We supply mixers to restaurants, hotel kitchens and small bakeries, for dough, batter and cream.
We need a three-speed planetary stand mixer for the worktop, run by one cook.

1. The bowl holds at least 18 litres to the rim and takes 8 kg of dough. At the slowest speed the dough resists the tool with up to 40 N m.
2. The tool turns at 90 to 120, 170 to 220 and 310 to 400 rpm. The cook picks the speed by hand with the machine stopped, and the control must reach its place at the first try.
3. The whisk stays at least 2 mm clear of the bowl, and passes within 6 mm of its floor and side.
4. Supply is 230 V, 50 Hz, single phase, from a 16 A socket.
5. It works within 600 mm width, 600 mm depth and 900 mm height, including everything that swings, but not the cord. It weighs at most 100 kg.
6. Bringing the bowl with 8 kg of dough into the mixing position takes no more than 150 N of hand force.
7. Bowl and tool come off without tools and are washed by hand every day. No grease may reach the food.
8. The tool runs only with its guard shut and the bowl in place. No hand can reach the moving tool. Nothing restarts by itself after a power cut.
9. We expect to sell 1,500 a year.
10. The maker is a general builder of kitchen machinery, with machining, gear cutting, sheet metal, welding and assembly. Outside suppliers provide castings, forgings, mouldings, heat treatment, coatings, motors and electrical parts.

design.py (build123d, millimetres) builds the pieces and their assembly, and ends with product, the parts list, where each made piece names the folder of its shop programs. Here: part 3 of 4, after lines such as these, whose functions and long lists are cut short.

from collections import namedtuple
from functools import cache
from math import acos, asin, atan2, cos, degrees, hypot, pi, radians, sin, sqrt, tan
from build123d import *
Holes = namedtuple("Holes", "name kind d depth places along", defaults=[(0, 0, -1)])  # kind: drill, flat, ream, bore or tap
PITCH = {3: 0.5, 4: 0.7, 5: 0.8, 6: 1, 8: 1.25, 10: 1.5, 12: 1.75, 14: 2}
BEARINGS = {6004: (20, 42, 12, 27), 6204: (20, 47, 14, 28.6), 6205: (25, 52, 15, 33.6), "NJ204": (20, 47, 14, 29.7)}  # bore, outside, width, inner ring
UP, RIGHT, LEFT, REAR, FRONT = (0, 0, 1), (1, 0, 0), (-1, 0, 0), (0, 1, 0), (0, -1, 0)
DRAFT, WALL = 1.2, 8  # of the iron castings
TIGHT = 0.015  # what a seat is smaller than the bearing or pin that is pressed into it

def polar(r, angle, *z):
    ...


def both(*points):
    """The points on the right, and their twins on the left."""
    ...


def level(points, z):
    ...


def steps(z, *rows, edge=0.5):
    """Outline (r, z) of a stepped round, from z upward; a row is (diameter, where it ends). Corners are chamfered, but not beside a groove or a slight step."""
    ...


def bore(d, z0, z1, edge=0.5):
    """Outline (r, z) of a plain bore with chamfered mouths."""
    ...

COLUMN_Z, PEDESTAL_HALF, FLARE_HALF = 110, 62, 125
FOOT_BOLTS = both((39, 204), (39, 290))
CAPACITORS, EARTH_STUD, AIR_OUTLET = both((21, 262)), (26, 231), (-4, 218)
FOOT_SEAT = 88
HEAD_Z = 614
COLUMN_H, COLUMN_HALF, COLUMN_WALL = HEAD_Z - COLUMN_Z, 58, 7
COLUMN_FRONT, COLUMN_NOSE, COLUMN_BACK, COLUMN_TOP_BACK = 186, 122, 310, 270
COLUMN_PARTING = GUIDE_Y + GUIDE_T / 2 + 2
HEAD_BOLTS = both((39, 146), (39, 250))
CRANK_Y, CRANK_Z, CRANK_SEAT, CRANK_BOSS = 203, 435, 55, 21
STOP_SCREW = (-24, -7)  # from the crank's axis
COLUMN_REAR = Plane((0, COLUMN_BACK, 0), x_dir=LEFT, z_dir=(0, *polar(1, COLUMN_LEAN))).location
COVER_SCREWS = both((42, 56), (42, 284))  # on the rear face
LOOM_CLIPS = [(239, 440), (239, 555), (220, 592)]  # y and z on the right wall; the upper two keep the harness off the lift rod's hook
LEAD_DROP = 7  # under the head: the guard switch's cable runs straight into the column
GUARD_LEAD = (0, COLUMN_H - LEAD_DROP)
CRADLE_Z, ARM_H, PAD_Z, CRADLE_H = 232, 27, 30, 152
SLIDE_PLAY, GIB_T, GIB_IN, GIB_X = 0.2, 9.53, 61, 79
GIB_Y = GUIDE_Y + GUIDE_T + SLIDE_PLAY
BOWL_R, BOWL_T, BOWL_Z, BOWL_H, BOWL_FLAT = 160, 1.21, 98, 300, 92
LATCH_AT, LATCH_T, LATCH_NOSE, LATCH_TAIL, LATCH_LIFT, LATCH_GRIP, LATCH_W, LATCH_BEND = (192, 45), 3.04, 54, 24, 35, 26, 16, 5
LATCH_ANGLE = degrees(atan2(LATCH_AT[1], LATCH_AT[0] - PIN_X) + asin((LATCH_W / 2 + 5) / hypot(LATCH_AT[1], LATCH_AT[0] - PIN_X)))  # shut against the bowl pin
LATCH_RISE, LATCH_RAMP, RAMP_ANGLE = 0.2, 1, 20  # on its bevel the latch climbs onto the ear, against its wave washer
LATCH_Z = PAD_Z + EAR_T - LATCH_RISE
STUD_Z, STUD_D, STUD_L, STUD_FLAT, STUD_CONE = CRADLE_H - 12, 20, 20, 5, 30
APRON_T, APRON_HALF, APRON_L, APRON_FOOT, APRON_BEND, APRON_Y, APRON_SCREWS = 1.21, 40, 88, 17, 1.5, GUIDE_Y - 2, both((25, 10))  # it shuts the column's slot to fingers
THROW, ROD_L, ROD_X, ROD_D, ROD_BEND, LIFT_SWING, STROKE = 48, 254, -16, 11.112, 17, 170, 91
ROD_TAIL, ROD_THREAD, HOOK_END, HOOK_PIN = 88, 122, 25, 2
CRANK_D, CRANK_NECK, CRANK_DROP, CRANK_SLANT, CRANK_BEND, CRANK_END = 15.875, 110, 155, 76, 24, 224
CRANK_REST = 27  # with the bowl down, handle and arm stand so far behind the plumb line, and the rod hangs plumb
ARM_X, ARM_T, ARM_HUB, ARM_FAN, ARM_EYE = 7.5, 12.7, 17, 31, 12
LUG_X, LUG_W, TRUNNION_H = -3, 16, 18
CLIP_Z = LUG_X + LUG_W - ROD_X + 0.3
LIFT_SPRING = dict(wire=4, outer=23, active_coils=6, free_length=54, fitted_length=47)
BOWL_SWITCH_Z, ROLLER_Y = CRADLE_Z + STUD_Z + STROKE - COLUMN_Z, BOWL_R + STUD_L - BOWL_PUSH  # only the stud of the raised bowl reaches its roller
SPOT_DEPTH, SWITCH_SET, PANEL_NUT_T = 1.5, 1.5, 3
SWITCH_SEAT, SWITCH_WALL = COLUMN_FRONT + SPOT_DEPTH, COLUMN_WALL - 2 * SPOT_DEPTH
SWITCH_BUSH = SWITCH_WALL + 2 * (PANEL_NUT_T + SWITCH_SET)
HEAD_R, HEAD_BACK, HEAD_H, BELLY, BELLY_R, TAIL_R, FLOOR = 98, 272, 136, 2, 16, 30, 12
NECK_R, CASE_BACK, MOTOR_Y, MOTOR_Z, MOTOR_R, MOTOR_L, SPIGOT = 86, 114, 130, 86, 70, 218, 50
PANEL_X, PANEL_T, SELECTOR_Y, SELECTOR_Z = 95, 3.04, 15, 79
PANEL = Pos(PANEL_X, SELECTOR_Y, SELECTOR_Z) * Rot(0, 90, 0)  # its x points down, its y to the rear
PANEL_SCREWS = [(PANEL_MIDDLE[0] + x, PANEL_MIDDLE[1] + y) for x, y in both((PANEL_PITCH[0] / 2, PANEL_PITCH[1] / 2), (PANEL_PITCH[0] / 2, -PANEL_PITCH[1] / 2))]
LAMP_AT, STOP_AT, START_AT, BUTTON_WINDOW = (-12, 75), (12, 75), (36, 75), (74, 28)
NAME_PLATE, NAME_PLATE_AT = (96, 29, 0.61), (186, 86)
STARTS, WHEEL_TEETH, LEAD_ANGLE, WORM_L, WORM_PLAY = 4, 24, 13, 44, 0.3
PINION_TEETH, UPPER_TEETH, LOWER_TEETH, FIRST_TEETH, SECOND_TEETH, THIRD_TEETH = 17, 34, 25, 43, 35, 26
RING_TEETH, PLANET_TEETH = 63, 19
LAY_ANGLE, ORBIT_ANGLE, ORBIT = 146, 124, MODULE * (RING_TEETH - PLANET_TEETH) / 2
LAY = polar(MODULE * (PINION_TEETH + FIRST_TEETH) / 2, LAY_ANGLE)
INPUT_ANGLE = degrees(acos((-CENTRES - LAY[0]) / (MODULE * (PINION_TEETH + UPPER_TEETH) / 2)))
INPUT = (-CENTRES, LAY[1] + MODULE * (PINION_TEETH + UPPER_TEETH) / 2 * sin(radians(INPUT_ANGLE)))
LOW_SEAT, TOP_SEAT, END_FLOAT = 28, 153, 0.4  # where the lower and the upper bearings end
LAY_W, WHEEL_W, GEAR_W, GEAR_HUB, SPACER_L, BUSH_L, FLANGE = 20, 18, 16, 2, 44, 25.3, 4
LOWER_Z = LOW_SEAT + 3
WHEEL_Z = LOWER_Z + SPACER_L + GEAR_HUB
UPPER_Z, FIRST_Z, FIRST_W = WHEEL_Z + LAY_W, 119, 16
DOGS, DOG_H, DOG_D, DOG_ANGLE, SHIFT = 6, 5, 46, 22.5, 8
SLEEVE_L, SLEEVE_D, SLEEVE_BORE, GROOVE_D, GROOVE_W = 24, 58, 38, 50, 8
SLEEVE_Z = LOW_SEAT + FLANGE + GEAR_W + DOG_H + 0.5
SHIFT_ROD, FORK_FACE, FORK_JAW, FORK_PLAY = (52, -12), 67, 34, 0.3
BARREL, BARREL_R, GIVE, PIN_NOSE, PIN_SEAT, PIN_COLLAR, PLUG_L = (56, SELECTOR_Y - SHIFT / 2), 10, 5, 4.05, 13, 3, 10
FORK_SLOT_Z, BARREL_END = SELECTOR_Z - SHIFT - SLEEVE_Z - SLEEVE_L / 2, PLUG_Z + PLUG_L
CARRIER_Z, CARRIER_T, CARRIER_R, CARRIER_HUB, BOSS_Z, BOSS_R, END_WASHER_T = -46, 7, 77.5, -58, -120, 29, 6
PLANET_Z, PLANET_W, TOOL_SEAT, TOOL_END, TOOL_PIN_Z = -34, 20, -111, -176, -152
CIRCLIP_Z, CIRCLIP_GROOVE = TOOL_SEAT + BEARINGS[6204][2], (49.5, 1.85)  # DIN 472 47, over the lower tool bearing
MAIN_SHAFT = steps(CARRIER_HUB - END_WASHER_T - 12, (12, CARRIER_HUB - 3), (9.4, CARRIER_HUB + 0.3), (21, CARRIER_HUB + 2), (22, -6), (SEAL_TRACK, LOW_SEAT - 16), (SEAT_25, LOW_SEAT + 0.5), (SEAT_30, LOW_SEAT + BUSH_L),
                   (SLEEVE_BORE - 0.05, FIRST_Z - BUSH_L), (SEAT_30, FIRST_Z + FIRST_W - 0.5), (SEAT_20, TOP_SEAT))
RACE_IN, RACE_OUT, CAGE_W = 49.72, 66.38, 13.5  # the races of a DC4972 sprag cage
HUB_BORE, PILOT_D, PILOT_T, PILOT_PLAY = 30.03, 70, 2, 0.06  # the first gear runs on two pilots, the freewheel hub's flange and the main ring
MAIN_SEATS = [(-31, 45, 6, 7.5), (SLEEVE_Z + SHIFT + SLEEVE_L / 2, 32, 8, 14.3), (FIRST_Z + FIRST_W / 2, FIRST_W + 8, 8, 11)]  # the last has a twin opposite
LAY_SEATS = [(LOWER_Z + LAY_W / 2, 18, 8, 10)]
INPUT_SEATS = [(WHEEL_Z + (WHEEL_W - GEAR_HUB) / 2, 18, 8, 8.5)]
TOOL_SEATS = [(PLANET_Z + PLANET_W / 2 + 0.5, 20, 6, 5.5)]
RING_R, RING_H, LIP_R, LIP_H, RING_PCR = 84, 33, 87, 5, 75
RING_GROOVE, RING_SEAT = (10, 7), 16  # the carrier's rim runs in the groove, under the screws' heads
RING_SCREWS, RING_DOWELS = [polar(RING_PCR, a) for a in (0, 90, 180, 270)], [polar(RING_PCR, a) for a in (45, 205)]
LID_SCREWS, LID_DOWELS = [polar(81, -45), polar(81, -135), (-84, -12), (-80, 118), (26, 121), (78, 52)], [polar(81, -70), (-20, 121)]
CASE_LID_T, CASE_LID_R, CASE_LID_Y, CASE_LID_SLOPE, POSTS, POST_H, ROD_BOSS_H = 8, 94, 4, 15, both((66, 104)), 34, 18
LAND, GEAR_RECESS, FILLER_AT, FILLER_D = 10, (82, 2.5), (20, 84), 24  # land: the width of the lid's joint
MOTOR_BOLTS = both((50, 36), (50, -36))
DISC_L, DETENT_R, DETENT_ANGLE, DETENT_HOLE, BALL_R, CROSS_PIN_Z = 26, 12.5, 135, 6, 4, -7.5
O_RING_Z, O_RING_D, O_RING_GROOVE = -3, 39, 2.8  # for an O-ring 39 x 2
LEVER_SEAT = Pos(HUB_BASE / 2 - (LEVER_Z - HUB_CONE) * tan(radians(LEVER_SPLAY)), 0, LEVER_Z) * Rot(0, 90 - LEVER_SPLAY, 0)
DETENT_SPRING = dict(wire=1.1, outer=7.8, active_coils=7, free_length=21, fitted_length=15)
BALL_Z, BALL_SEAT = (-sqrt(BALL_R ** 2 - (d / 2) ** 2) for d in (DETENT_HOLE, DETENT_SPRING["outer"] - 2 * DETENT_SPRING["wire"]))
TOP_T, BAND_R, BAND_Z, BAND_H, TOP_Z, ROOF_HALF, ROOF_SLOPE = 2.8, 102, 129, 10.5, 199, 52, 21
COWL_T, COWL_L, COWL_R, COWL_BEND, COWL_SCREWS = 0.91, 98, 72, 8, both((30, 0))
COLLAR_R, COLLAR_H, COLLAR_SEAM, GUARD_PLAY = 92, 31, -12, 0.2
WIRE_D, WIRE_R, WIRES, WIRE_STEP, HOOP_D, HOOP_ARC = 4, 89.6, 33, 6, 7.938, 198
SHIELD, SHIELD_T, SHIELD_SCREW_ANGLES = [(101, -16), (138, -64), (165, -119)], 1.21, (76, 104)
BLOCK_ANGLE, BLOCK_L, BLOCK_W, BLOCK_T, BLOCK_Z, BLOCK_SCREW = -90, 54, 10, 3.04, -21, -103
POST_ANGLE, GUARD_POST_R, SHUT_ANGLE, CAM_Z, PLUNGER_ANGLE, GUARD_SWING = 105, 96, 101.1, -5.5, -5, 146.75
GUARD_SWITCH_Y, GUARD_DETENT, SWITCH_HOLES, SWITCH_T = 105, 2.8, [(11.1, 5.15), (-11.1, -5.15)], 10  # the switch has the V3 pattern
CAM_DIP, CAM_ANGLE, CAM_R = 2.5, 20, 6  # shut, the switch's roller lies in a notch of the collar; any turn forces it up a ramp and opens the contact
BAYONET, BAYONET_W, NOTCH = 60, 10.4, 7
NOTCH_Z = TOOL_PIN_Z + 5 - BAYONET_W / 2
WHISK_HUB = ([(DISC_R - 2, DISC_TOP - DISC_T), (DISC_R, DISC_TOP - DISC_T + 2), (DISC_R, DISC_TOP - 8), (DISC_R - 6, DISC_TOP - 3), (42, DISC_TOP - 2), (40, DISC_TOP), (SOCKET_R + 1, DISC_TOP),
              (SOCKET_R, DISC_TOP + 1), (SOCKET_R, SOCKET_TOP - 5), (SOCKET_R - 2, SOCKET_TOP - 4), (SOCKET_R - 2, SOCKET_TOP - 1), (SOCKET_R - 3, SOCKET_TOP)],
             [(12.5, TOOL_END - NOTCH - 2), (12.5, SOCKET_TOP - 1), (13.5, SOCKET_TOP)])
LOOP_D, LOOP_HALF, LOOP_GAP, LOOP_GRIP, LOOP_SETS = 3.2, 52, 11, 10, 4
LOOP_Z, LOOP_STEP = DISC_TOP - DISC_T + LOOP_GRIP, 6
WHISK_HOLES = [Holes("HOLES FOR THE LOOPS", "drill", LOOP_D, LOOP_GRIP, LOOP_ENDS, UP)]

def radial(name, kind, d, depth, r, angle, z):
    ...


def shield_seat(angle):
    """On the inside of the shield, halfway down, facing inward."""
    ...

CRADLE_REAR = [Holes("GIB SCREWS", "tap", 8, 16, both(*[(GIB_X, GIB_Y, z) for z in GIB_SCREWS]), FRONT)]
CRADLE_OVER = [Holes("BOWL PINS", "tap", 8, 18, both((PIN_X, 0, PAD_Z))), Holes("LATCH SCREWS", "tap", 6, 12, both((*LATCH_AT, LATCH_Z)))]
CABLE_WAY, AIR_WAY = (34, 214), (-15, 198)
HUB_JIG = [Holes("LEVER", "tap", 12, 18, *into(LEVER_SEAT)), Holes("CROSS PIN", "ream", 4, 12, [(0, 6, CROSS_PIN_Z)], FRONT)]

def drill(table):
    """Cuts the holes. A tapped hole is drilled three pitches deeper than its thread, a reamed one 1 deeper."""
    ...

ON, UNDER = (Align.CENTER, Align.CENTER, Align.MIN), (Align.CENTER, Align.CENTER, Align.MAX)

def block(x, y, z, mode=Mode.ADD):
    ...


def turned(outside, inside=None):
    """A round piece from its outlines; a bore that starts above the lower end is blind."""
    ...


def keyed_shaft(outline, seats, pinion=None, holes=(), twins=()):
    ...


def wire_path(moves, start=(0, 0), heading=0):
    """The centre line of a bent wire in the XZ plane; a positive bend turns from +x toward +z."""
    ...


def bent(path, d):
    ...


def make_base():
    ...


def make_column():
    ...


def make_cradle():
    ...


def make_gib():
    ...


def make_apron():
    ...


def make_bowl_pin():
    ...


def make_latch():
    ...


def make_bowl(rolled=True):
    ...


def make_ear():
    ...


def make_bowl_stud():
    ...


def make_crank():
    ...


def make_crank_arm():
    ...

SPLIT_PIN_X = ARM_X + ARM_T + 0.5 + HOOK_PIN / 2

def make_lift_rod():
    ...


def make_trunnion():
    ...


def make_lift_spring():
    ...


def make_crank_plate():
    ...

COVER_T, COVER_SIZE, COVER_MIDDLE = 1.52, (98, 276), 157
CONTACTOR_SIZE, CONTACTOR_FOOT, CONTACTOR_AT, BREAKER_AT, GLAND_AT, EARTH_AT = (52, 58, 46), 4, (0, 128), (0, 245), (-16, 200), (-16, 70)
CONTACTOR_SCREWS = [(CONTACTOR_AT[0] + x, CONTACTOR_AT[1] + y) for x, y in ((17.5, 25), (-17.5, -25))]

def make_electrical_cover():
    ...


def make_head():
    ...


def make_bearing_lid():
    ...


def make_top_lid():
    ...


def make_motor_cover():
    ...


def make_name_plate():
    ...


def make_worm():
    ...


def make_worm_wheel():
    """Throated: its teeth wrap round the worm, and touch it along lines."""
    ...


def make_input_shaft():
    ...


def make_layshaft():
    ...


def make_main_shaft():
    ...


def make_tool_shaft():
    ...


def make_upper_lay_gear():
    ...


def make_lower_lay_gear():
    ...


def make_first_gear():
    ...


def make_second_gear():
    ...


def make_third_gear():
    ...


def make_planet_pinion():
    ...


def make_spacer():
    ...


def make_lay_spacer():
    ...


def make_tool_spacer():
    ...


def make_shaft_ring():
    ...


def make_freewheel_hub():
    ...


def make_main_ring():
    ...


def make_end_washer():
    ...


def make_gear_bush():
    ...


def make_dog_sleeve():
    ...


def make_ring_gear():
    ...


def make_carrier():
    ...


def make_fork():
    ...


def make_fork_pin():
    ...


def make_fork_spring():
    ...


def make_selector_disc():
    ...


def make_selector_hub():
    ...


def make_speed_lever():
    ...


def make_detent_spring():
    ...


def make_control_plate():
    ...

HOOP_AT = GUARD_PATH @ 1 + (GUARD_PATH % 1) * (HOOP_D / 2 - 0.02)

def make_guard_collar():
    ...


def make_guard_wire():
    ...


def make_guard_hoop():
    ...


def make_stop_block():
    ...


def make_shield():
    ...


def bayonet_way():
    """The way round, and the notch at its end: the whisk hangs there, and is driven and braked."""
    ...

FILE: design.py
def make_whisk_hub():
    with BuildPart() as hub:
        add(turned(*WHISK_HUB))
        with BuildSketch(Plane.XY.offset(NOTCH_Z - NOTCH - BAYONET_W / 2)):
            with Locations(Rot(0, 0, BAYONET)):
                Rectangle(40, BAYONET_W, align=(Align.MIN, Align.CENTER))
        extrude(amount=40, mode=Mode.SUBTRACT)
        extrude(bayonet_way(), amount=30, dir=RIGHT, mode=Mode.SUBTRACT)
        drill(WHISK_HOLES)
    return hub.part


def loop_moves(k):
    """Down, out, round the belly, which follows the bowl, and straight across the bottom; each set is a step shorter."""
    side = [LOOP_GRIP + 2, (50, 7), 52, (-50, 40), 28 - k * LOOP_STEP, (-52, 153), 2, (-38, 12)]
    return [*side, 2 * (wire_path(side, (LOOP_HALF, 0), -90) @ 1).X, *side[::-1]]


def make_whisk_loop(k):
    with BuildPart() as loop:
        add(bent(wire_path(loop_moves(k), (LOOP_HALF, 0), -90), LOOP_D))
        chamfer(loop.faces().filter_by(Plane.XY).edges(), 0.4)
    return loop.part


# ---- Bought parts
def ring(inside, outside, height):
    with BuildPart() as part:
        Cylinder(outside / 2, height, align=ON)
        Hole(inside / 2)
    return part.part


@cache
def pin(d, length):
    return turned(steps(0, (d, length), edge=d / 10))


@cache
def screw(kind, d, length):
    """Socket cap or pan head; the shank points down."""
    across, height = {"cap": ({4: 7, 6: 10, 8: 13, 10: 16}.get(d), d), "pan": {3: (5.6, 2.4), 4: (8, 3.1), 5: (9.5, 3.7)}.get(d)}[kind]
    with BuildPart() as part:
        Cylinder(across / 2, height, align=ON)
        fillet(part.edges().sort_by(Axis.Z)[-1], height * (0.1 if kind == "cap" else 0.55))
        Cylinder(d / 2, length, align=UNDER)
        with BuildSketch(Plane.XY.offset(height)):
            if kind == "pan":
                Rectangle(d, d / 5), Rectangle(d / 5, d)
            else:
                RegularPolygon(0.4 * d, 6, major_radius=False)
        extrude(amount=-height / 2, mode=Mode.SUBTRACT)
    return part.part


@cache
def nut(d, across, height, dome=False):
    with BuildPart() as part:
        with BuildSketch():
            RegularPolygon(across / 2, 6, major_radius=False)
        extrude(amount=height)
        if dome:
            Cylinder(8.5, 15.5, align=ON)
            with Locations((0, 0, 15.5)):
                Sphere(8.49)
        Cylinder(d / 2, 14.4 if dome else height, align=ON, mode=Mode.SUBTRACT)
    return part.part


@cache
def bearing(number, outer):
    inside, outside, width, inner_ring = BEARINGS[number]
    return ring(inner_ring + 0.6, outside, width) if outer else ring(inside, inner_ring, width)


@cache
def key(length, width, height, square=False):
    with BuildPart() as part:
        with BuildSketch(Plane.YZ):
            Rectangle(width, length) if square else SlotOverall(length, width, rotation=90)
        extrude(amount=height)
    return part.part


def e_clip():
    with BuildPart() as clip:
        add(ring(9, 18.5, 1.1))
        block((-3.8, 3.8), (-10, 0), (0, 1.1), Mode.SUBTRACT)
    return clip.part


def circlip():
    with BuildPart() as clip:
        add(ring(41, CIRCLIP_GROOVE[0], 1.75))
        block((0, 30), (-5, 5), (0, 2), Mode.SUBTRACT)
    return clip.part


def latch_screw():
    with BuildPart() as part:
        add(turned([(3, -9), (3, 0), (4, 0), (4, 4), (6.5, 4), (6.5, 6.3), (5.7, 7.1)]))
        block((-7, 7), (-0.8, 0.8), (5.3, 8), Mode.SUBTRACT)
    return part.part


def set_collar():
    with BuildPart() as part:
        add(turned(steps(0, (28, 12)), bore(16, 0, 12)))
        drill([radial("", "drill", 6, 8, 14, 0, 6)])
    return part.part


def set_screw(d, length, socket):
    with BuildPart() as part:
        Cylinder(d / 2, length, align=UNDER)
        with BuildSketch():
            RegularPolygon(socket / 2, 6, major_radius=False)
        extrude(amount=-3, mode=Mode.SUBTRACT)
    return part.part


WORM_END = MOTOR_Y - INPUT[1] - WORM_L / 2  # from the motor's face


def motor_body():
    """A built-in motor, ordered with its long shaft. Its face at z = 0, its shaft toward +z; -y is up. Fan, brake and air slots are not drawn"""
    with BuildPart() as motor:
        add(turned([(MOTOR_R - 4, -MOTOR_L), (MOTOR_R, 4 - MOTOR_L), (MOTOR_R, -3), (MOTOR_R - 3, 0), (SPIGOT / 2 - 0.02, 0), (SPIGOT / 2 - 0.02, 11), (SPIGOT / 2 - 1, 12)],
                   [(13, -40), (13, 5), (20, 5), (20, 12)]))
        with Locations(*level(COWL_SCREWS, -MOTOR_L)):
            Cylinder(6, 10, align=UNDER)
        drill([Holes("", "drill", 6.6, MOTOR_L, level(MOTOR_BOLTS, 0)), Holes("", "drill", 4, 12, level(COWL_SCREWS, -MOTOR_L - 10), UP)])
    return motor.part


def motor_shaft():
    end = WORM_END + WORM_L
    return keyed_shaft(steps(-39, (25, WORM_END), (19, end - 1), (12, end + 13)), [(WORM_END + WORM_L / 2, 36, 6, 6)])


def microswitch():
    """It lies on z = 0; its plunger points to -y."""
    with BuildPart() as switch:
        Box(27.8, 16, SWITCH_T, align=ON)
        drill([Holes("", "drill", 3.2, SWITCH_T, level(SWITCH_HOLES, SWITCH_T)), Holes("", "drill", 6, 12, [(0, -8, 5)], REAR)])
    return switch.part


def limit_switch():
    """Its bush points to +z, and its body hangs toward -y."""
    with BuildPart() as switch:
        block((-8, 8), (-36, 13), (-24, 0))
        Cylinder(6, SWITCH_BUSH, align=ON)
        drill([Holes("", "flat", 8.1, 21, [(0, 0, SWITCH_BUSH)])])
    return switch.part


def roller_plunger(d, length):
    """The roller's crown is at z = 0 and its axle lies along x. It turns in the plunger's fork, but is drawn as one with it"""
    r = d / 2 - 0.05
    with BuildPart() as plunger:
        with Locations((0, 0, -r)):
            Cylinder(d / 2, length - r, align=UNDER)
            Cylinder(r, d / 2, rotation=(0, 90, 0))
        Cylinder(d / 2, length, align=UNDER, mode=Mode.INTERSECT)
    return plunger.part


def panel_device(d, front):
    """A button or lamp for a hole of d; the panel's face is z = 0."""
    return turned([(d / 2 - 1.5, -28), (d / 2 - 1.5, -12), (d / 2, -12), (d / 2, 0), *front])

def contactor():
    with BuildPart() as part:
        Box(*CONTACTOR_SIZE, align=UNDER)
        feet = [(x - CONTACTOR_AT[0], y - CONTACTOR_AT[1]) for x, y in CONTACTOR_SCREWS]
        drill([Holes("", "flat", 4.5, 5, level(feet, 0)), Holes("", "flat", 11, 50, level(feet, -CONTACTOR_FOOT))])
    return part.part


def breaker():
    with BuildPart() as part:
        add(turned([(6, 0), (6, 8), (3.5, 8), (3.5, 14)]))
        Box(29, 15, 32, align=UNDER)
    return part.part


def gland():
    return turned([(8, -8), (8, 0), (10.6, 0), (10.6, 3.5), (7.6, 3.5), (7.6, 5.5), (10.6, 5.5), (10.6, 19), (7.6, 25)], [(4.5, -8), (4.5, 25)])


def grommet(hole, wall):
    return turned([(hole / 2 + 2, -2), (hole / 2 + 2, 0), (hole / 2, 0), (hole / 2, wall), (hole / 2 + 1, wall), (hole / 2, wall + 2)], [(hole / 2 - 1.3, -2), (hole / 2 - 1.3, wall + 2)])


def loom_clip():
    """Its sticky face is x = 0."""
    with BuildPart() as clip:
        block((-3, 0), (-10, 10), (-10, 10))
        add(Pos(-11, 0, -5) * ring(15, 18, 10))
    return clip.part


def plug():
    with BuildPart() as part:
        add(turned([(6, -25), (18, 0), (18, 35)]))
        with Locations(*both((9.5, 0, 35))):
            Cylinder(2.4, 19, align=ON)
    return part.part


def mesh(angle, teeth, other, toward):
    """The angle at which the other gear meshes; toward: the way from the first gear to it."""
    return toward + 180 + 180 / other - (angle - toward) * teeth / other


def nearest(angle, teeth, wanted):
    """The same mesh, turned by whole teeth until its dogs come nearest to where they are wanted."""
    return min((angle + 360 * k / teeth for k in range(teeth)), key=lambda a: abs((a - wanted + 180 / DOGS) % (360 / DOGS) - 180 / DOGS))


if __name__ == "__main__":
    column, cradle, head = Pos(0, 0, COLUMN_Z), Pos(0, 0, CRADLE_Z), Pos(0, 0, HEAD_Z)
    flip, along_x, along_y = Rot(180, 0, 0), Rot(0, 90, 0), Rot(-90, 0, 0)
    crank = column * Pos(0, CRANK_Y, CRANK_Z)
    arm = crank * Rot(CRANK_REST, 0, 0)
    hook = arm * Pos(0, 0, -THROW) * Rot(-CRANK_REST, 0, 0)
    swivel = hook * Pos(ROD_X, 0, -ROD_L)
    seat = swivel * Pos(0, 0, -TRUNNION_H / 2 - 2.5 - LIFT_SPRING["fitted_length"])
    latches = [cradle * Pos(side * LATCH_AT[0], LATCH_AT[1], LATCH_Z + LATCH_RISE) * Rot(0, 0, 90 + side * (LATCH_ANGLE - 90)) for side in (1, -1)]
    apron = cradle * Pos(0, APRON_Y) * Rot(0, 0, -90) * flip
    cover, wells = column * COLUMN_REAR, [head * Pos(*p, HEAD_H + POST_H + TOP_T) for p in POSTS]
    earth_studs = column * Pos(*EARTH_STUD), cover * Pos(*EARTH_AT) * flip
    bowl_switch = column * Pos(0, SWITCH_SEAT + SWITCH_WALL + PANEL_NUT_T + SWITCH_SET, BOWL_SWITCH_Z) * Rot(90, 0, 0)
    guard_switch = head * Pos(0, GUARD_SWITCH_Y, -SWITCH_T)
    panel = head * PANEL
    face, ball = panel * Pos(0, 0, PANEL_T), panel * Pos(*polar(DETENT_R, DETENT_ANGLE, BALL_Z))
    spring_foot = ball * Pos(0, 0, BALL_SEAT - DETENT_SPRING["fitted_length"])
    barrels = [head * Pos(*BARREL, SELECTOR_Z - SHIFT) * Rot(angle, 0, 0) for angle in (0, 180)]
    motor = head * Pos(0, MOTOR_Y, MOTOR_Z) * Rot(90, 0, 0)
    cowl = motor * Pos(0, 0, -MOTOR_L - 10 - COWL_T)
    second_angle = ORBIT_ANGLE + 180 / DOGS
    lay_angle = mesh(second_angle, SECOND_TEETH, LOWER_TEETH, LAY_ANGLE)
    first_angle = mesh(lay_angle, PINION_TEETH, FIRST_TEETH, LAY_ANGLE + 180)
    third_angle = nearest(mesh(lay_angle, UPPER_TEETH, THIRD_TEETH, LAY_ANGLE + 180), THIRD_TEETH, ORBIT_ANGLE + 180 / DOGS)
    input_angle = mesh(lay_angle, UPPER_TEETH, PINION_TEETH, INPUT_ANGLE)
    worm_angle = 180 + input_angle * WHEEL_TEETH / STARTS
    planet_angle = ORBIT_ANGLE + (3 * 360 - ORBIT_ANGLE * RING_TEETH) / PLANET_TEETH
    main, lay, drive = head * Rot(0, 0, ORBIT_ANGLE), head * Pos(*LAY) * Rot(0, 0, lay_angle), head * Pos(*INPUT) * Rot(0, 0, input_angle)
    rotor, first = motor * Rot(0, 0, worm_angle), head * Rot(0, 0, first_angle) * Pos(0, 0, FIRST_Z)
    orbit = head * Pos(*polar(ORBIT, ORBIT_ANGLE))
    tool = orbit * Rot(0, 0, planet_angle)
    bearing_places = {6004: [shaft * Pos(0, 0, z - 12) for z in (LOW_SEAT, TOP_SEAT) for shaft in (lay, drive)],
                      6204: [tool * Pos(0, 0, TOOL_SEAT), tool * Pos(0, 0, PLANET_Z - 14)], 6205: [main * Pos(0, 0, LOW_SEAT - 15)]}
    on_collar = lambda angle, z, r=COLLAR_R: head * Rot(0, 0, angle) * Pos(r, 0, z) * along_x
    base_piece, gib, bowl_pin, latch, ear, wire, bush = make_base(), make_gib(), make_bowl_pin(), make_latch(), make_ear(), make_guard_wire(), make_gear_bush()
    loops = [[tool * Rot(0, 0, 180 / LOOP_SETS * k) * Pos(0, LOOP_GAP * j, LOOP_Z) * loop for j in (-1, 0, 1)] for k, loop in enumerate(map(make_whisk_loop, range(LOOP_SETS)))]
    washer, seal, wave_washer, pivot, fork_pin, fork_spring = ring(13, 24, 2.5), ring(25, 40, 7), ring(8.4, 16, 0.5), latch_screw(), make_fork_pin(), make_fork_spring()
    capacitor, shaft_ring = turned([(4, -10), (4, 0), (20, 0), (20, 70)]), make_shaft_ring()

    assembly = Compound(children=[
        Pos(0, 0, 0) * base_piece,  # Base-1
        column * make_column(),  # Column-1
        *[Pos(x, y, FOOT_SEAT) * flip * screw("cap", 10, 40) for x, y in FOOT_BOLTS],  # Foot screw
        cradle * make_cradle(),  # Cradle-1
        *[cradle * Pos(side * GIB_X, GIB_Y, CRADLE_H / 2) * along_y * Rot(0, 0, 90 - 90 * side) * gib for side in (1, -1)],  # Gib
        *[cradle * Pos(x, y + GIB_T, z) * along_y * screw("cap", 8, 22) for x, y, z in CRADLE_REAR[0].places],  # Gib screw
        apron * make_apron(),  # Apron-1
        *[cradle * Pos(*place) * bowl_pin for place in CRADLE_OVER[0].places],  # Bowl pin
        *[place * latch for place in latches],  # Latch
        *[place * Pos(0, 0, LATCH_T + 0.1) * wave_washer for place in latches],  # Wave washer
        *[place * Pos(0, 0, -LATCH_RISE) * pivot for place in latches],  # Latch screw
        Pos(0, 0, BOWL_Z) * make_bowl(),  # Bowl-1
        *[cradle * Rot(0, 0, a) * Pos(BOWL_R, 0, PAD_Z) * ear for a in (0, 180)],  # Ear
        cradle * Pos(0, BOWL_R, STUD_Z) * along_y * make_bowl_stud(),  # Bowl stud-1
        arm * Pos(ARM_X, 0, 0) * make_crank(),  # Crank-1
        arm * Pos(ARM_X, 0, 0) * along_x * make_crank_arm(),  # Crank arm-1
        arm * Pos(ARM_X + ARM_T / 2, 0, ARM_HUB - 32) * pin(5, 32),  # Arm pin-1
        crank * Plane.YZ.offset(CRANK_SEAT).location * make_crank_plate(),  # Crank plate-1
        crank * Pos(CRANK_SEAT + PANEL_T, *STOP_SCREW) * along_x * screw("cap", 8, 50),  # Stop screw-1
        crank * Pos(CRANK_SEAT + PANEL_T + 0.2, 0, 0) * along_x * set_collar(),  # Set collar-1
        crank * Pos(CRANK_SEAT + PANEL_T + 6.2, 0, -CRANK_D / 2 - 8) * flip * set_screw(6, 8, 3),  # Set screw-1
        hook * make_lift_rod(),  # Lift rod-1
        hook * Pos(SPLIT_PIN_X, 0, -9) * pin(HOOK_PIN, 18),  # Hook pin-1
        swivel * along_x * make_trunnion(),  # Trunnion-1
        swivel * along_x * Pos(0, 0, CLIP_Z) * e_clip(),  # Trunnion clip-1
        seat * make_lift_spring(),  # Lift spring-1
        *[place * washer for place in (swivel * Pos(0, 0, -TRUNNION_H / 2 - 2.5), seat * Pos(0, 0, -2.5), tool * Pos(0, 0, PLANET_Z + PLANET_W + GEAR_HUB), rotor * Pos(0, 0, WORM_END + WORM_L))],  # Washer
        *[place * nut(12, 18, 10.8) for place in (swivel * Pos(0, 0, TRUNNION_H / 2), seat * Pos(0, 0, -13.3))],  # Nut
        *[place * nut(12, 18, 6) for place in (seat * Pos(0, 0, -19.3), swivel * Pos(0, 0, TRUNNION_H / 2 + 10.8))],  # Thin nut
        head * make_head(),  # Head-1
        *[head * Pos(x, y, FLOOR - 1) * screw("cap", 10, 30) for x, y in HEAD_BOLTS],  # Head screw
        *[place * bearing(6004, False) for place in bearing_places[6004]],  # Small inner ring
        *[place * bearing(6004, True) for place in bearing_places[6004]],  # Small outer ring
        *[place * bearing(6204, False) for place in bearing_places[6204]],  # Middle inner ring
        *[place * bearing(6204, True) for place in bearing_places[6204]],  # Middle outer ring
        *[place * bearing(6205, False) for place in bearing_places[6205]],  # Large inner ring
        *[place * bearing(6205, True) for place in bearing_places[6205]],  # Large outer ring
        main * Pos(0, 0, TOP_SEAT - 14) * bearing("NJ204", False),  # Top inner ring-1
        main * Pos(0, 0, TOP_SEAT - 14 + END_FLOAT) * bearing("NJ204", True),  # Top outer ring-1
        *[place * seal for place in (head * Pos(0, 0, 2), orbit * Pos(0, 0, BOSS_Z), motor * Pos(0, 0, 5))],  # Oil seal
        motor * motor_body(),  # Motor-1
        rotor * motor_shaft(),  # Motor shaft-1
        *[motor * Pos(x, y, -MOTOR_L) * flip * screw("cap", 6, 230) for x, y in MOTOR_BOLTS],  # Motor bolt
        rotor * Pos(0, 0, WORM_END) * make_worm(),  # Worm-1
        rotor * Pos(0, 0, WORM_END + WORM_L + 2.5) * nut(12, 18, 10.8),  # Worm nut, thread lock-1
        drive * make_input_shaft(),  # Input shaft-1
        drive * Pos(0, 0, WHEEL_Z + WHEEL_W) * flip * make_worm_wheel(),  # Worm wheel-1
        lay * make_layshaft(),  # Layshaft-1
        lay * Pos(0, 0, UPPER_Z + LAY_W) * flip * make_upper_lay_gear(),  # Upper lay gear-1
        lay * Pos(0, 0, LOWER_Z) * make_lower_lay_gear(),  # Lower lay gear-1
        *[shaft * Pos(0, 0, LOW_SEAT) * shaft_ring for shaft in (drive, lay)],  # Shaft ring
        drive * Pos(0, 0, LOWER_Z) * make_spacer(),  # Spacer-1
        lay * Pos(0, 0, UPPER_Z - SPACER_L) * make_lay_spacer(),  # Lay spacer-1
        *[shaft * Pos(floor, 0, z) * key(length, 8, 7) for shaft, seats in ((drive, INPUT_SEATS), (lay, LAY_SEATS)) for z, length, _, floor in seats],  # Gear key
        rotor * Pos(6, 0, WORM_END + WORM_L / 2) * key(36, 6, 6),  # Worm key-1
        main * Pos(MAIN_SEATS[0][3], 0, MAIN_SEATS[0][0]) * key(45, 6, 6),  # Carrier key-1
        main * Pos(MAIN_SEATS[1][3], 0, MAIN_SEATS[1][0]) * key(32, 8, 7),  # Sleeve key-1
        *[main * Rot(0, 0, a) * Pos(MAIN_SEATS[2][3], 0, MAIN_SEATS[2][0]) * key(FIRST_W, 8, 7, True) for a in (0, 180)],  # Freewheel key
        tool * Pos(TOOL_SEATS[0][3], 0, TOOL_SEATS[0][0]) * key(20, 6, 6),  # Planet key-1
        main * make_main_shaft(),  # Main shaft-1
        *[place * bush for place in (main * Pos(0, 0, LOW_SEAT), main * Pos(0, 0, FIRST_Z) * flip)],  # Gear bush
        head * Rot(0, 0, second_angle) * Pos(0, 0, LOW_SEAT + FLANGE) * make_second_gear(),  # Second gear-1
        head * Rot(0, 0, third_angle) * Pos(0, 0, FIRST_Z - FLANGE - 0.3) * flip * make_third_gear(),  # Third gear-1
        first * make_first_gear(),  # First gear-1
        main * Pos(0, 0, FIRST_Z) * make_freewheel_hub(),  # Freewheel hub-1
        first * Pos(0, 0, (FIRST_W + PILOT_T - CAGE_W) / 2) * ring(RACE_IN + 0.1, RACE_OUT + TIGHT, CAGE_W),  # Freewheel-1
        main * Pos(0, 0, FIRST_Z + FIRST_W) * make_main_ring(),  # Main ring-1
        main * Pos(0, 0, SLEEVE_Z) * make_dog_sleeve(),  # Dog sleeve-1
        head * Pos(0, 0, SLEEVE_Z + SLEEVE_L / 2) * make_fork(),  # Fork-1
        *[place * fork_pin for place in barrels],  # Fork pin
        *[place * Pos(0, 0, PIN_SEAT + PIN_COLLAR) * fork_spring for place in barrels],  # Fork spring
        *[place * Pos(0, 0, BARREL_END) * set_screw(14, PLUG_L, 6) for place in barrels],  # Fork plug, thread lock
        head * Pos(*SHIFT_ROD, LOW_SEAT - 11) * pin(12, 128),  # Shift rod-1
        head * Pos(0, 0, HEAD_H) * make_bearing_lid(),  # Bearing lid-1
        *[head * Pos(x, y, HEAD_H - 10) * pin(6, 16) for x, y in LID_DOWELS],  # Lid dowel
        *[head * Pos(x, y, HEAD_H + CASE_LID_T) * screw("cap", 6, 20) for x, y in LID_SCREWS],  # Lid screw
        head * Pos(*FILLER_AT, HEAD_H + CASE_LID_T) * turned([(11, -7), (12, -6), (12, 0), (15, 0), (15, 4), (14, 5)], [(9, -7), (9, 2)]),  # Filler cap-1
        head * make_ring_gear(),  # Ring gear-1
        *[head * Pos(x, y, -14) * pin(8, 20) for x, y in RING_DOWELS],  # Ring dowel
        *[head * Pos(x, y, RING_SEAT - RING_H) * flip * screw("cap", 8, 30) for x, y in RING_SCREWS],  # Ring screw
        head * Rot(0, 0, ORBIT_ANGLE) * make_carrier(),  # Carrier-1
        main * Pos(0, 0, CARRIER_HUB - END_WASHER_T) * make_end_washer(),  # End washer-1
        main * Pos(0, 0, CARRIER_HUB - END_WASHER_T) * flip * nut(12, 18, 9.6, True),  # Dome nut, thread lock-1
        main * Pos(ORBIT, 0, CIRCLIP_Z) * circlip(),  # Circlip-1
        tool * make_tool_shaft(),  # Tool shaft-1
        tool * Pos(0, 0, CIRCLIP_Z) * make_tool_spacer(),  # Tool spacer-1
        tool * Pos(0, 0, PLANET_Z + PLANET_W + GEAR_HUB + 2.5) * nut(12, 18, 6),  # Planet nut, thread lock-1
        tool * Pos(0, 0, PLANET_Z + PLANET_W + GEAR_HUB) * flip * make_planet_pinion(),  # Planet pinion-1
        tool * Pos(-10, 0, TOOL_PIN_Z) * along_x * pin(10, 32),  # Tool pin-1
        tool * make_whisk_hub(),  # Whisk hub-1
        *loops[0],  # Whisk loop A
        *loops[1],  # Whisk loop B
        *loops[2],  # Whisk loop C
        *loops[3],  # Whisk loop D

        panel * make_control_plate(),  # Control plate-1
        panel * make_selector_hub(),  # Selector hub-1
        panel * LEVER_SEAT * make_speed_lever(),  # Speed lever-1
        panel * make_selector_disc(),  # Selector disc-1
        panel * Pos(0, 20, CROSS_PIN_Z) * Rot(90, 0, 0) * pin(4, 40),  # Selector pin-1
        panel * Pos(0, 0, O_RING_Z) * Torus(O_RING_D / 2 + 1, 1),  # Selector seal-1
        panel * Pos(SHIFT, 0, -DISC_L - 14) * pin(8, 24),  # Eccentric pin-1
        ball * Sphere(BALL_R),  # Detent ball-1
        spring_foot * make_detent_spring(),  # Detent spring-1
        face * Pos(*LAMP_AT) * panel_device(12, [(8, 0), (8, 2), (5, 2), (4.5, 5), (2.5, 6.5)]),  # Lamp-1
        face * Pos(*STOP_AT) * panel_device(16, [(11, 0), (11, 14), (8, 14), (8, 22), (17, 22), (17, 29), (14, 32), (8, 34)]),  # Stop button-1
        face * Pos(*START_AT) * panel_device(16, [(11, 0), (11, 9), (10, 10), (8.5, 10), (8.5, 12)]),  # Start button-1
        head * Pos(HEAD_R - (HEAD_H - NAME_PLATE_AT[1]) * tan(radians(DRAFT)), *NAME_PLATE_AT) * Rot(0, DRAFT, 0) * Plane.YZ.location * make_name_plate(),  # Name plate-1
        head * make_top_lid(),  # Top lid-1
        cowl * make_motor_cover(),  # Motor cover-1
        *[place * screw("pan", 4, 8) for place in (*[face * Pos(*p) for p in PANEL_SCREWS], *[cover * Pos(*p, COVER_T) for p in COVER_SCREWS],
                                                   *[cover * Pos(*p, -CONTACTOR_FOOT) * flip for p in CONTACTOR_SCREWS], *[cowl * Pos(*p) * flip for p in COWL_SCREWS],
                                                   on_collar(BLOCK_SCREW, BLOCK_Z, COLLAR_R + BLOCK_T), *[apron * Pos(y, x, APRON_T) for x, y in APRON_SCREWS])],  # Cover screw, thread lock
        *[place * screw("pan", 5, 10) for place in (*[place * Pos(0, 0, 0.5) for place in wells], earth_studs[0] * Pos(0, 0, 1.6), cover * Pos(*EARTH_AT, COVER_T))],  # Pan screw
        *[place * ring(5.3, 10, 0.5) for place in wells],  # Spring washer
        *[head * shield_seat(a) * Pos(0, 0, 0.08) * screw("pan", 5, 10) for a in SHIELD_SCREW_ANGLES],  # Shield screw, thread lock
        head * make_guard_collar(),  # Guard collar-1
        *[head * Rot(0, 0, -90 + WIRE_STEP * (k - WIRES // 2)) * wire for k in range(WIRES)],  # Guard wire
        head * Pos(0, 0, HOOP_AT.Z) * Rot(0, 0, -90 - HOOP_ARC / 2) * make_guard_hoop(),  # Guard hoop-1
        head * Pos(0, 0, BLOCK_Z) * Rot(0, 0, BLOCK_ANGLE) * make_stop_block(),  # Stop block-1
        on_collar(SHUT_ANGLE, BLOCK_Z) * screw("cap", 4, 6),  # Shut screw-1
        on_collar(PLUNGER_ANGLE, CAM_Z, RING_R + 0.3) * turned(steps(0, (6, 14)), [(1.8, 0), (1.8, 14)]),  # Ball plunger-1
        on_collar(PLUNGER_ANGLE, CAM_Z, RING_R + sqrt(1.75 ** 2 - (GUARD_DETENT / 2) ** 2)) * Sphere(1.75),  # Plunger ball-1
        head * Pos(*polar(GUARD_POST_R, POST_ANGLE, -24)) * pin(6, 36),  # Guard post-1
        head * make_shield(),  # Shield-1
        guard_switch * microswitch(),  # Microswitch-1
        head * Pos(0, COLLAR_R - CAM_DIP, -SWITCH_T / 2) * Rot(90, 0, 90) * roller_plunger(5.9, 15),  # Switch plunger-1
        *[guard_switch * Pos(*p) * flip * screw("pan", 3, 16) for p in SWITCH_HOLES],  # Switch screw
        bowl_switch * limit_switch(),  # Bowl switch-1
        column * Pos(0, ROLLER_Y, BOWL_SWITCH_Z) * Rot(90, 0, 0) * roller_plunger(8, 22),  # Roller plunger-1
        cover * make_electrical_cover(),  # Electrical cover-1
        cover * Pos(*CONTACTOR_AT) * contactor(),  # Contactor-1
        *[cover * Pos(*p, COVER_T) * turned([(2.7, -0.9), (2.7, 0), (3.95, 0), (3.95, 2)], [(2, -0.9), (2, 2)]) for p in CONTACTOR_SCREWS],  # Clinch nut
        cover * Pos(*BREAKER_AT) * breaker(),  # Breaker-1
        cover * Pos(*GLAND_AT, COVER_T) * gland(),  # Gland-1
        cover * Pos(*GLAND_AT, -4) * nut(16, 19, 4),  # Gland nut-1
        *[panel * Pos(*p, -4) * nut(16, 19, 4) for p in (STOP_AT, START_AT)],  # Large panel nut
        *[place * nut(12, 15, PANEL_NUT_T) for place in (cover * Pos(*BREAKER_AT, COVER_T), panel * Pos(*LAMP_AT, -PANEL_NUT_T),
                                                         *[bowl_switch * Pos(0, 0, SWITCH_SET + z) for z in (PANEL_NUT_T + SWITCH_WALL, 0)])],  # Small panel nut
        column * Pos(*CAPACITORS[0]) * capacitor,  # Start capacitor-1
        column * Pos(*CAPACITORS[1]) * capacitor,  # Run capacitor-1
        *[place * ring(5.3, 10, 0.6) for place in earth_studs],  # Toothed washer
        *[place * Pos(0, 0, 0.6) * ring(5.3, 10, 1) for place in earth_studs],  # Earth lug
        earth_studs[1] * Pos(0, 0, 1.6) * nut(5, 8, 4.7),  # Earth nut-1
        head * Pos(*CABLE_WAY, FLOOR) * flip * grommet(30, FLOOR),  # Large grommet-1
        column * Pos(GUARD_LEAD[0], COLUMN_NOSE, GUARD_LEAD[1]) * along_y * grommet(9, 9),  # Small grommet-1
        *[Pos(COLUMN_HALF - COLUMN_WALL, COLUMN_PARTING, z) * Rot(0, 0, DRAFT) * Pos(0, y - COLUMN_PARTING) * loom_clip() for y, z in LOOM_CLIPS],  # Loom clip
        Pos(-60, 400, 18) * Rot(0, -90, 0) * plug(),  # Plug-1
    ])

    def copies(name, *numbers):
        """The copies of a piece with these numbers, or 1 to n if only n is given."""
        return [f"{name}-{k}" for k in (numbers if len(numbers) > 1 else range(1, numbers[0] + 1))]

    def at(place):
        return list(place.position)

    def joint(name, kind, on, place, axis, **more):
        return {"name": name, "type": kind, "on": on, "moves": name, "at": at(place), "axis": axis, **more}

    def put(names, way=UP, travel=60, **more):
        return {"put": [names] if isinstance(names, str) else names, **(more if "path" in more else {"from": way, "travel": travel, **more})}

    def group(name, *steps):
        return {"group": name, "steps": list(steps)}

    def rings(size, *numbers):
        return [f"{size} {side} ring-{k}" for k in numbers for side in ("inner", "outer")]

    DOWN, PAINT, COVER_SCREW, SHIELD_SCREW = (0, 0, -1), "#c9cacc paint", "Cover screw, thread lock", "Shield screw, thread lock"
    FORK_PLUG = "Fork plug, thread lock"
    cover_out, cover_in = (list(Plane(cover).z_dir * side) for side in (1, -1))
    made = {
        ("cast iron", PAINT): ["Base", "Column", "Cradle", "Head", "Carrier"],
        ("cast iron", "cast iron"): ["Bearing lid"],
        ("ABS V0", "#c9cacc plastic"): ["Top lid"],
        ("stainless steel 304", "stainless steel"): ["Bowl", "Ear", "Bowl stud", "Bowl pin", "Latch", "Guard collar", "Guard wire", "Guard hoop", "Stop block", "Shield", "Control plate",
                                                     "Crank plate", "Crank", "Selector hub", "Speed lever", "Apron", "End washer", "Motor cover", *["Whisk loop " + k for k in "ABCD"]],
        ("stainless steel 420", "stainless steel"): ["Tool shaft"],
        ("aluminium A356", "aluminium"): ["Whisk hub"],
        ("aluminium 5052-H32", "aluminium"): ["Name plate"],
        ("steel DC01", PAINT): ["Electrical cover"],
        ("mild steel S235", "zinc steel"): ["Gib", "Crank arm", "Lift rod"],
        ("steel C45", "steel"): ["Trunnion", "Selector disc", "Spacer", "Lay spacer", "Tool spacer", "Shaft ring", "Fork pin"],
        ("alloy steel 42CrMo4", "steel"): ["Main shaft"], ("alloy steel 42CrMo4", "nickel"): ["Ring gear"],
        ("case-hardening steel 16MnCr5", "steel"): ["Worm", "Input shaft", "Layshaft", "Upper lay gear", "Lower lay gear", "First gear", "Second gear", "Third gear", "Dog sleeve", "Planet pinion", "Freewheel hub"],
        ("phosphor bronze", "bronze"): ["Worm wheel", "Gear bush", "Main ring", "Fork"],
        ("spring steel", "steel"): ["Lift spring", "Detent spring", "Fork spring"],
    }
    standard = {
        "Foot screw": "ISO4762 M10x40", "Head screw": "ISO4762 M10x30", "Gib screw": "ISO4762 M8x22", "Stop screw": "ISO4762 M8x50", "Ring screw": "ISO4762 M8x30", "Lid screw": "ISO4762 M6x20",
        "Shut screw": "ISO4762 M4x6", FORK_PLUG: "ISO4026 M14x10", COVER_SCREW: "ISO7045 M4x8", SHIELD_SCREW: "ISO7045 M5x10", "Pan screw": "ISO7045 M5x10", "Spring washer": "DIN137 M5", "Switch screw": "ISO7045 M3x16",
        "Set screw": "ISO4026 M6x8", "Washer": "ISO7089 M12", "Wave washer": "DIN137 M8", "Nut": "ISO4032 M12", "Thin nut": "ISO4035 M12", "Earth nut": "ISO4032 M5", "Dome nut, thread lock": "DIN1587 M12",
        "Shift rod": "ISO2338 12x128", "Lid dowel": "ISO2338 6x16", "Ring dowel": "ISO2338 8x20", "Selector pin": "ISO2338 4x40", "Eccentric pin": "ISO2338 8x24",
        "Worm nut, thread lock": "ISO4032 M12", "Planet nut, thread lock": "ISO4035 M12", "Selector seal": "ORING 39x2", "Clinch nut": "CLINCH M4", "Detent ball": "BALL 8", "Trunnion clip": "DIN6799 9", "Gland": "GLAND M16",
        **{f"{size} {side} ring": f"BEARING {number}" for size, number in (("Small", 6004), ("Middle", 6204), ("Large", 6205)) for side in ("inner", "outer")},
    }

    def unit(name, material="steel", finish="steel", threads=(), **more):
        """A bought part that the shop doesn't list; a thread is (male, d, pitch, from, to)."""
        return {"bought": name, "material": material, "finish": finish, "threads": [dict(zip(("male", "d", "pitch", "from", "to"), t)) for t in threads], **more}

    MOTOR, LIMIT_SWITCH = "single-phase motor 230 V 1.1 kW 1400 rpm with fan, start switch, thermal cut-out and spring-applied brake 8 Nm", "sealed limit switch with roller plunger, M12 bush, 250 V 10 A, normally open, pretravel 1.5 mm, overtravel 4.5 mm"
    SWITCH, PLUNGER, STAINLESS = "sealed microswitch with roller plunger and moulded-in cable, 250 V 10 A, normally closed, direct opening, pretravel 1 mm, overtravel 2.5 mm", "spring ball plunger M6x14, stainless, with thread lock", "stainless steel 304"
    worm_nut = WORM_END + WORM_L
    units = {
        "Motor": unit(MOTOR, finish="aluminium", grams=17000, threads=[(False, 4, 0.7, (*p, -MOTOR_L - 10), (*p, 2 - MOTOR_L)) for p in COWL_SCREWS]),
        "Motor shaft": unit(MOTOR, threads=[(True, 12, 1.75, (0, 0, worm_nut - 1), (0, 0, worm_nut + 13))]),
        "Freewheel": unit("sprag cage freewheel DC4972 49.72x66.38x13.5, 306 Nm"), "Filler cap": unit("vented push-in cap for a 24 mm hole", "rubber NBR", "black rubber"),
        # The main shaft floats in this bearing's rollers; the inner ring's flange lies below them and stops the shaft upward. Neither is drawn
        **{f"Top {side} ring": unit("cylindrical roller bearing NJ 204 C3 20x47x14, separable") for side in ("inner", "outer")},
        "Oil seal": unit("radial shaft seal 25x40x7 NBR", "rubber NBR", "black rubber"),
        **{name: unit("parallel key DIN 6885 " + size) for name, size in (("Gear key", "A 8x7x18"), ("Worm key", "A 6x6x36"), ("Carrier key", "A 6x6x45"), ("Planet key", "A 6x6x20"),
                                                                          ("Sleeve key", "A 8x7x32"), ("Freewheel key", "B 8x7x16"))},
        "Circlip": unit("internal circlip DIN 472 47x1.75", "spring steel", flexible=True), "Tool pin": unit("grooved pin ISO 8740 10x32 A2", STAINLESS),
        "Arm pin": unit("spring pin ISO 8752 5x32"), "Guard post": unit("spring pin ISO 8752 6x36, stainless", "stainless spring steel 301"), "Hook pin": unit("spring pin ISO 8752 2x18"),
        "Large grommet": unit("rubber grommet for a 30 mm hole", "rubber CR", "black rubber"), "Small grommet": unit("rubber grommet for a 9 mm hole", "rubber CR", "black rubber"),
        "Loom clip": unit("self-adhesive cable clip 15 mm", "PA6 V0", "white plastic"),
        "Set collar": unit("set collar DIN 705 A16", threads=[(False, 6, 1, (8, 0, 6), (14, 0, 6))]),
        "Latch screw": unit("slotted shoulder screw DIN 923 M6x4 A2 with thread lock", STAINLESS, threads=[(True, 6, 1, (0, 0, 0), (0, 0, -9))]),
        "Ball plunger": unit(PLUNGER, STAINLESS, threads=[(True, 6, 1, (0, 0, 0), (0, 0, 14))]), "Plunger ball": unit(PLUNGER, "stainless steel 420"),
        "Microswitch": unit(SWITCH, "PBT-GF30 V0", "black plastic"), "Switch plunger": unit(SWITCH, STAINLESS),
        "Bowl switch": unit(LIMIT_SWITCH, "PBT-GF30 V0", "black plastic", [(True, 12, 1, (0, 0, 0), (0, 0, SWITCH_BUSH))]), "Roller plunger": unit(LIMIT_SWITCH, STAINLESS),
        "Start button": unit("push button 16 mm 250 V 5 A, normally open", "PC V0", "#1e8c46 plastic", [(True, 16, 1, (0, 0, 0), (0, 0, -12))]),
        "Stop button": unit("mushroom stop button 16 mm 250 V 5 A, normally closed, latching", "PC V0", "#c0281e plastic", [(True, 16, 1, (0, 0, 0), (0, 0, -12))]),
        "Lamp": unit("pilot lamp 12 mm 230 V 0.5 W", "PC V0", "#e8a020 plastic", [(True, 12, 1, (0, 0, 0), (0, 0, -12))]),
        "Contactor": unit("contactor 230 V 12 A with auxiliary contact", "PA6-GF30 V0", "grey plastic", grams=180),
        "Breaker": unit("thermal circuit breaker 250 V 10 A, push to reset", "PA6-GF30 V0", "black plastic", [(True, 12, 1, (0, 0, 0), (0, 0, 8))]),
        "Start capacitor": unit("motor start capacitor 150 uF 330 V with M8 stud", "PP V0", "black plastic", [(True, 8, 1.25, (0, 0, 0), (0, 0, -10))]),
        "Run capacitor": unit("motor run capacitor 25 uF 450 V with M8 stud", "PP V0", "white plastic", [(True, 8, 1.25, (0, 0, 0), (0, 0, -10))]),
        "Gland nut": unit("lock nut M16x1.5", "brass", "nickel", [(False, 16, 1.5, (0, 0, 0), (0, 0, 4))]),
        "Large panel nut": unit("panel nut M16x1", "brass", "nickel", [(False, 16, 1, (0, 0, 0), (0, 0, 4))]),
        "Small panel nut": unit("panel nut M12x1", "brass", "nickel", [(False, 12, 1, (0, 0, 0), (0, 0, PANEL_NUT_T))]),
        "Motor bolt": unit("motor tie bolt M6x230", threads=[(True, 6, 1, (0, 0, -206), (0, 0, -230))]),
        "Toothed washer": unit("serrated lock washer DIN 6798 A5.3"), "Earth lug": unit("ring terminal M5", "copper", "tin"), "Plug": unit("mains plug CEE 7/7 250 V 16 A", "PVC", "black plastic"),
    }
    pieces = {name: {"folder": name.lower().replace(" ", "_"), "material": material, "finish": finish} for (material, finish), names in made.items() for name in names}
    pieces |= {name: {"bought": size} for name, size in standard.items()} | units
    for name in ("Shut screw", "Ring screw", "Wave washer", "Dome nut, thread lock", COVER_SCREW, SHIELD_SCREW):  # over the food, or washed down
        pieces[name]["material"] = STAINLESS
    pieces["Selector seal"]["material"] = "rubber NBR"
    pieces["Main shaft"]["threads"] = [dict(zip(("male", "d", "pitch", "from", "to"), (True, 12, 1.75, (0, 0, MAIN_SHAFT[0][1]), (0, 0, CARRIER_HUB - 3))))]
    for name, male, d, ends in (("Bowl pin", True, 8, [(0, 0, -16), (0, 0, -3)]), ("Speed lever", True, 12, [(0, 0, -15), (0, 0, -3)])):
        pieces[name]["threads"] = [{"male": male, "d": d, "pitch": PITCH[d], "from": ends[0], "to": ends[1]}]
    for name, hole in (("Cradle", CRADLE_OVER[0]), ("Selector hub", HUB_JIG[0])):
        pieces[name]["threads"] = [{"male": False, "d": hole.d, "pitch": PITCH[hole.d], "from": p, "to": list(Vector(p) + Vector(hole.along) * hole.depth)} for p in hole.places]

    def lead(colour, *points, d=2.6):
        """A wire through these points of the frame."""
        points = [p.position if isinstance(p, Location) else Vector(p) for p in points]
        ways = [(b - a).normalized() for a, b in zip(points, points[1:])]
        return {"d": d, "finish": colour, "through": [["frame", list(p), list((a + b).normalized())] for p, a, b in zip(points, ways[:1] + ways, ways + ways[-1:])]}

    def loom(k, first, last):
        """The k-th wire's share of the harness, which rises in the column's right rear corner and runs beside the motor to the buttons."""
        trunk = [(34, 238, 205), (37, 236, 280), *[(39, *p) for p in LOOM_CLIPS], (*CABLE_WAY, 626), (52, 212, 637), (76, 200, 650), (79, 150, 655), (79, 116, 660)]
        return [Vector(p) + Vector(k % 3 - 1, k // 3 - 1.5, k % 3 - 1) * 2.8 for p in trunk[first:last + 1]]

    # Live runs through the breaker and the contactor to the motor. The coil is fed through both interlocks, stop and start; the auxiliary contact bridges start
    POLE_L, POLE_N, AUXILIARY, COIL = -18, -6, 6, 18  # each has a terminal above and one below
    LIVE, NEUTRAL, EARTH, CONTROL = "brown plastic", "blue plastic", "#7fb224 plastic", "red plastic"
    inlet = lambda x, z=-6: cover * Pos(GLAND_AT[0] + x, GLAND_AT[1], z)
    breaker_tab = lambda x, out=0: cover * Pos(x, BREAKER_AT[1], -32 - out)
    upper = lambda x, out=0, z=-30: cover * Pos(x, CONTACTOR_AT[1] + CONTACTOR_SIZE[1] / 2 + out, z)
    lower = lambda x, out=0, z=-30: cover * Pos(x, CONTACTOR_AT[1] - CONTACTOR_SIZE[1] / 2 - out, z)
    winding = lambda k, out=0: motor * Pos(*polar(MOTOR_R + out, -25), -60 - 5 * k)
    button = lambda where, side, out=0: face * Pos(*where) * Pos(side * 3, (5.8 if where != LAMP_AT else 3.4) + out, -22)
    can = lambda k, side, out=0: column * Pos(*CAPACITORS[k], 70 + out) * Pos(0, side * 6 - 6)
    bowl_tab = lambda side, out=0: bowl_switch * Pos(8 + out, -24 + side * 6, -12)
    guard_cable = [guard_switch * Pos(0, 8, SWITCH_T - LEAD_DROP), *[column * Pos(0, y, GUARD_LEAD[1]) for y in (COLUMN_NOSE, COLUMN_NOSE + 14)]]
    guard_lead = lambda side: [*[p * Pos(side * 1.3, 0) for p in guard_cable], (20 + side * 2, 162, 609), (42 + side * 2, 184, 608)]
    to_earth = (41, 236, 160), (37, 231, 118), earth_studs[0] * Pos(5, 0, 1)
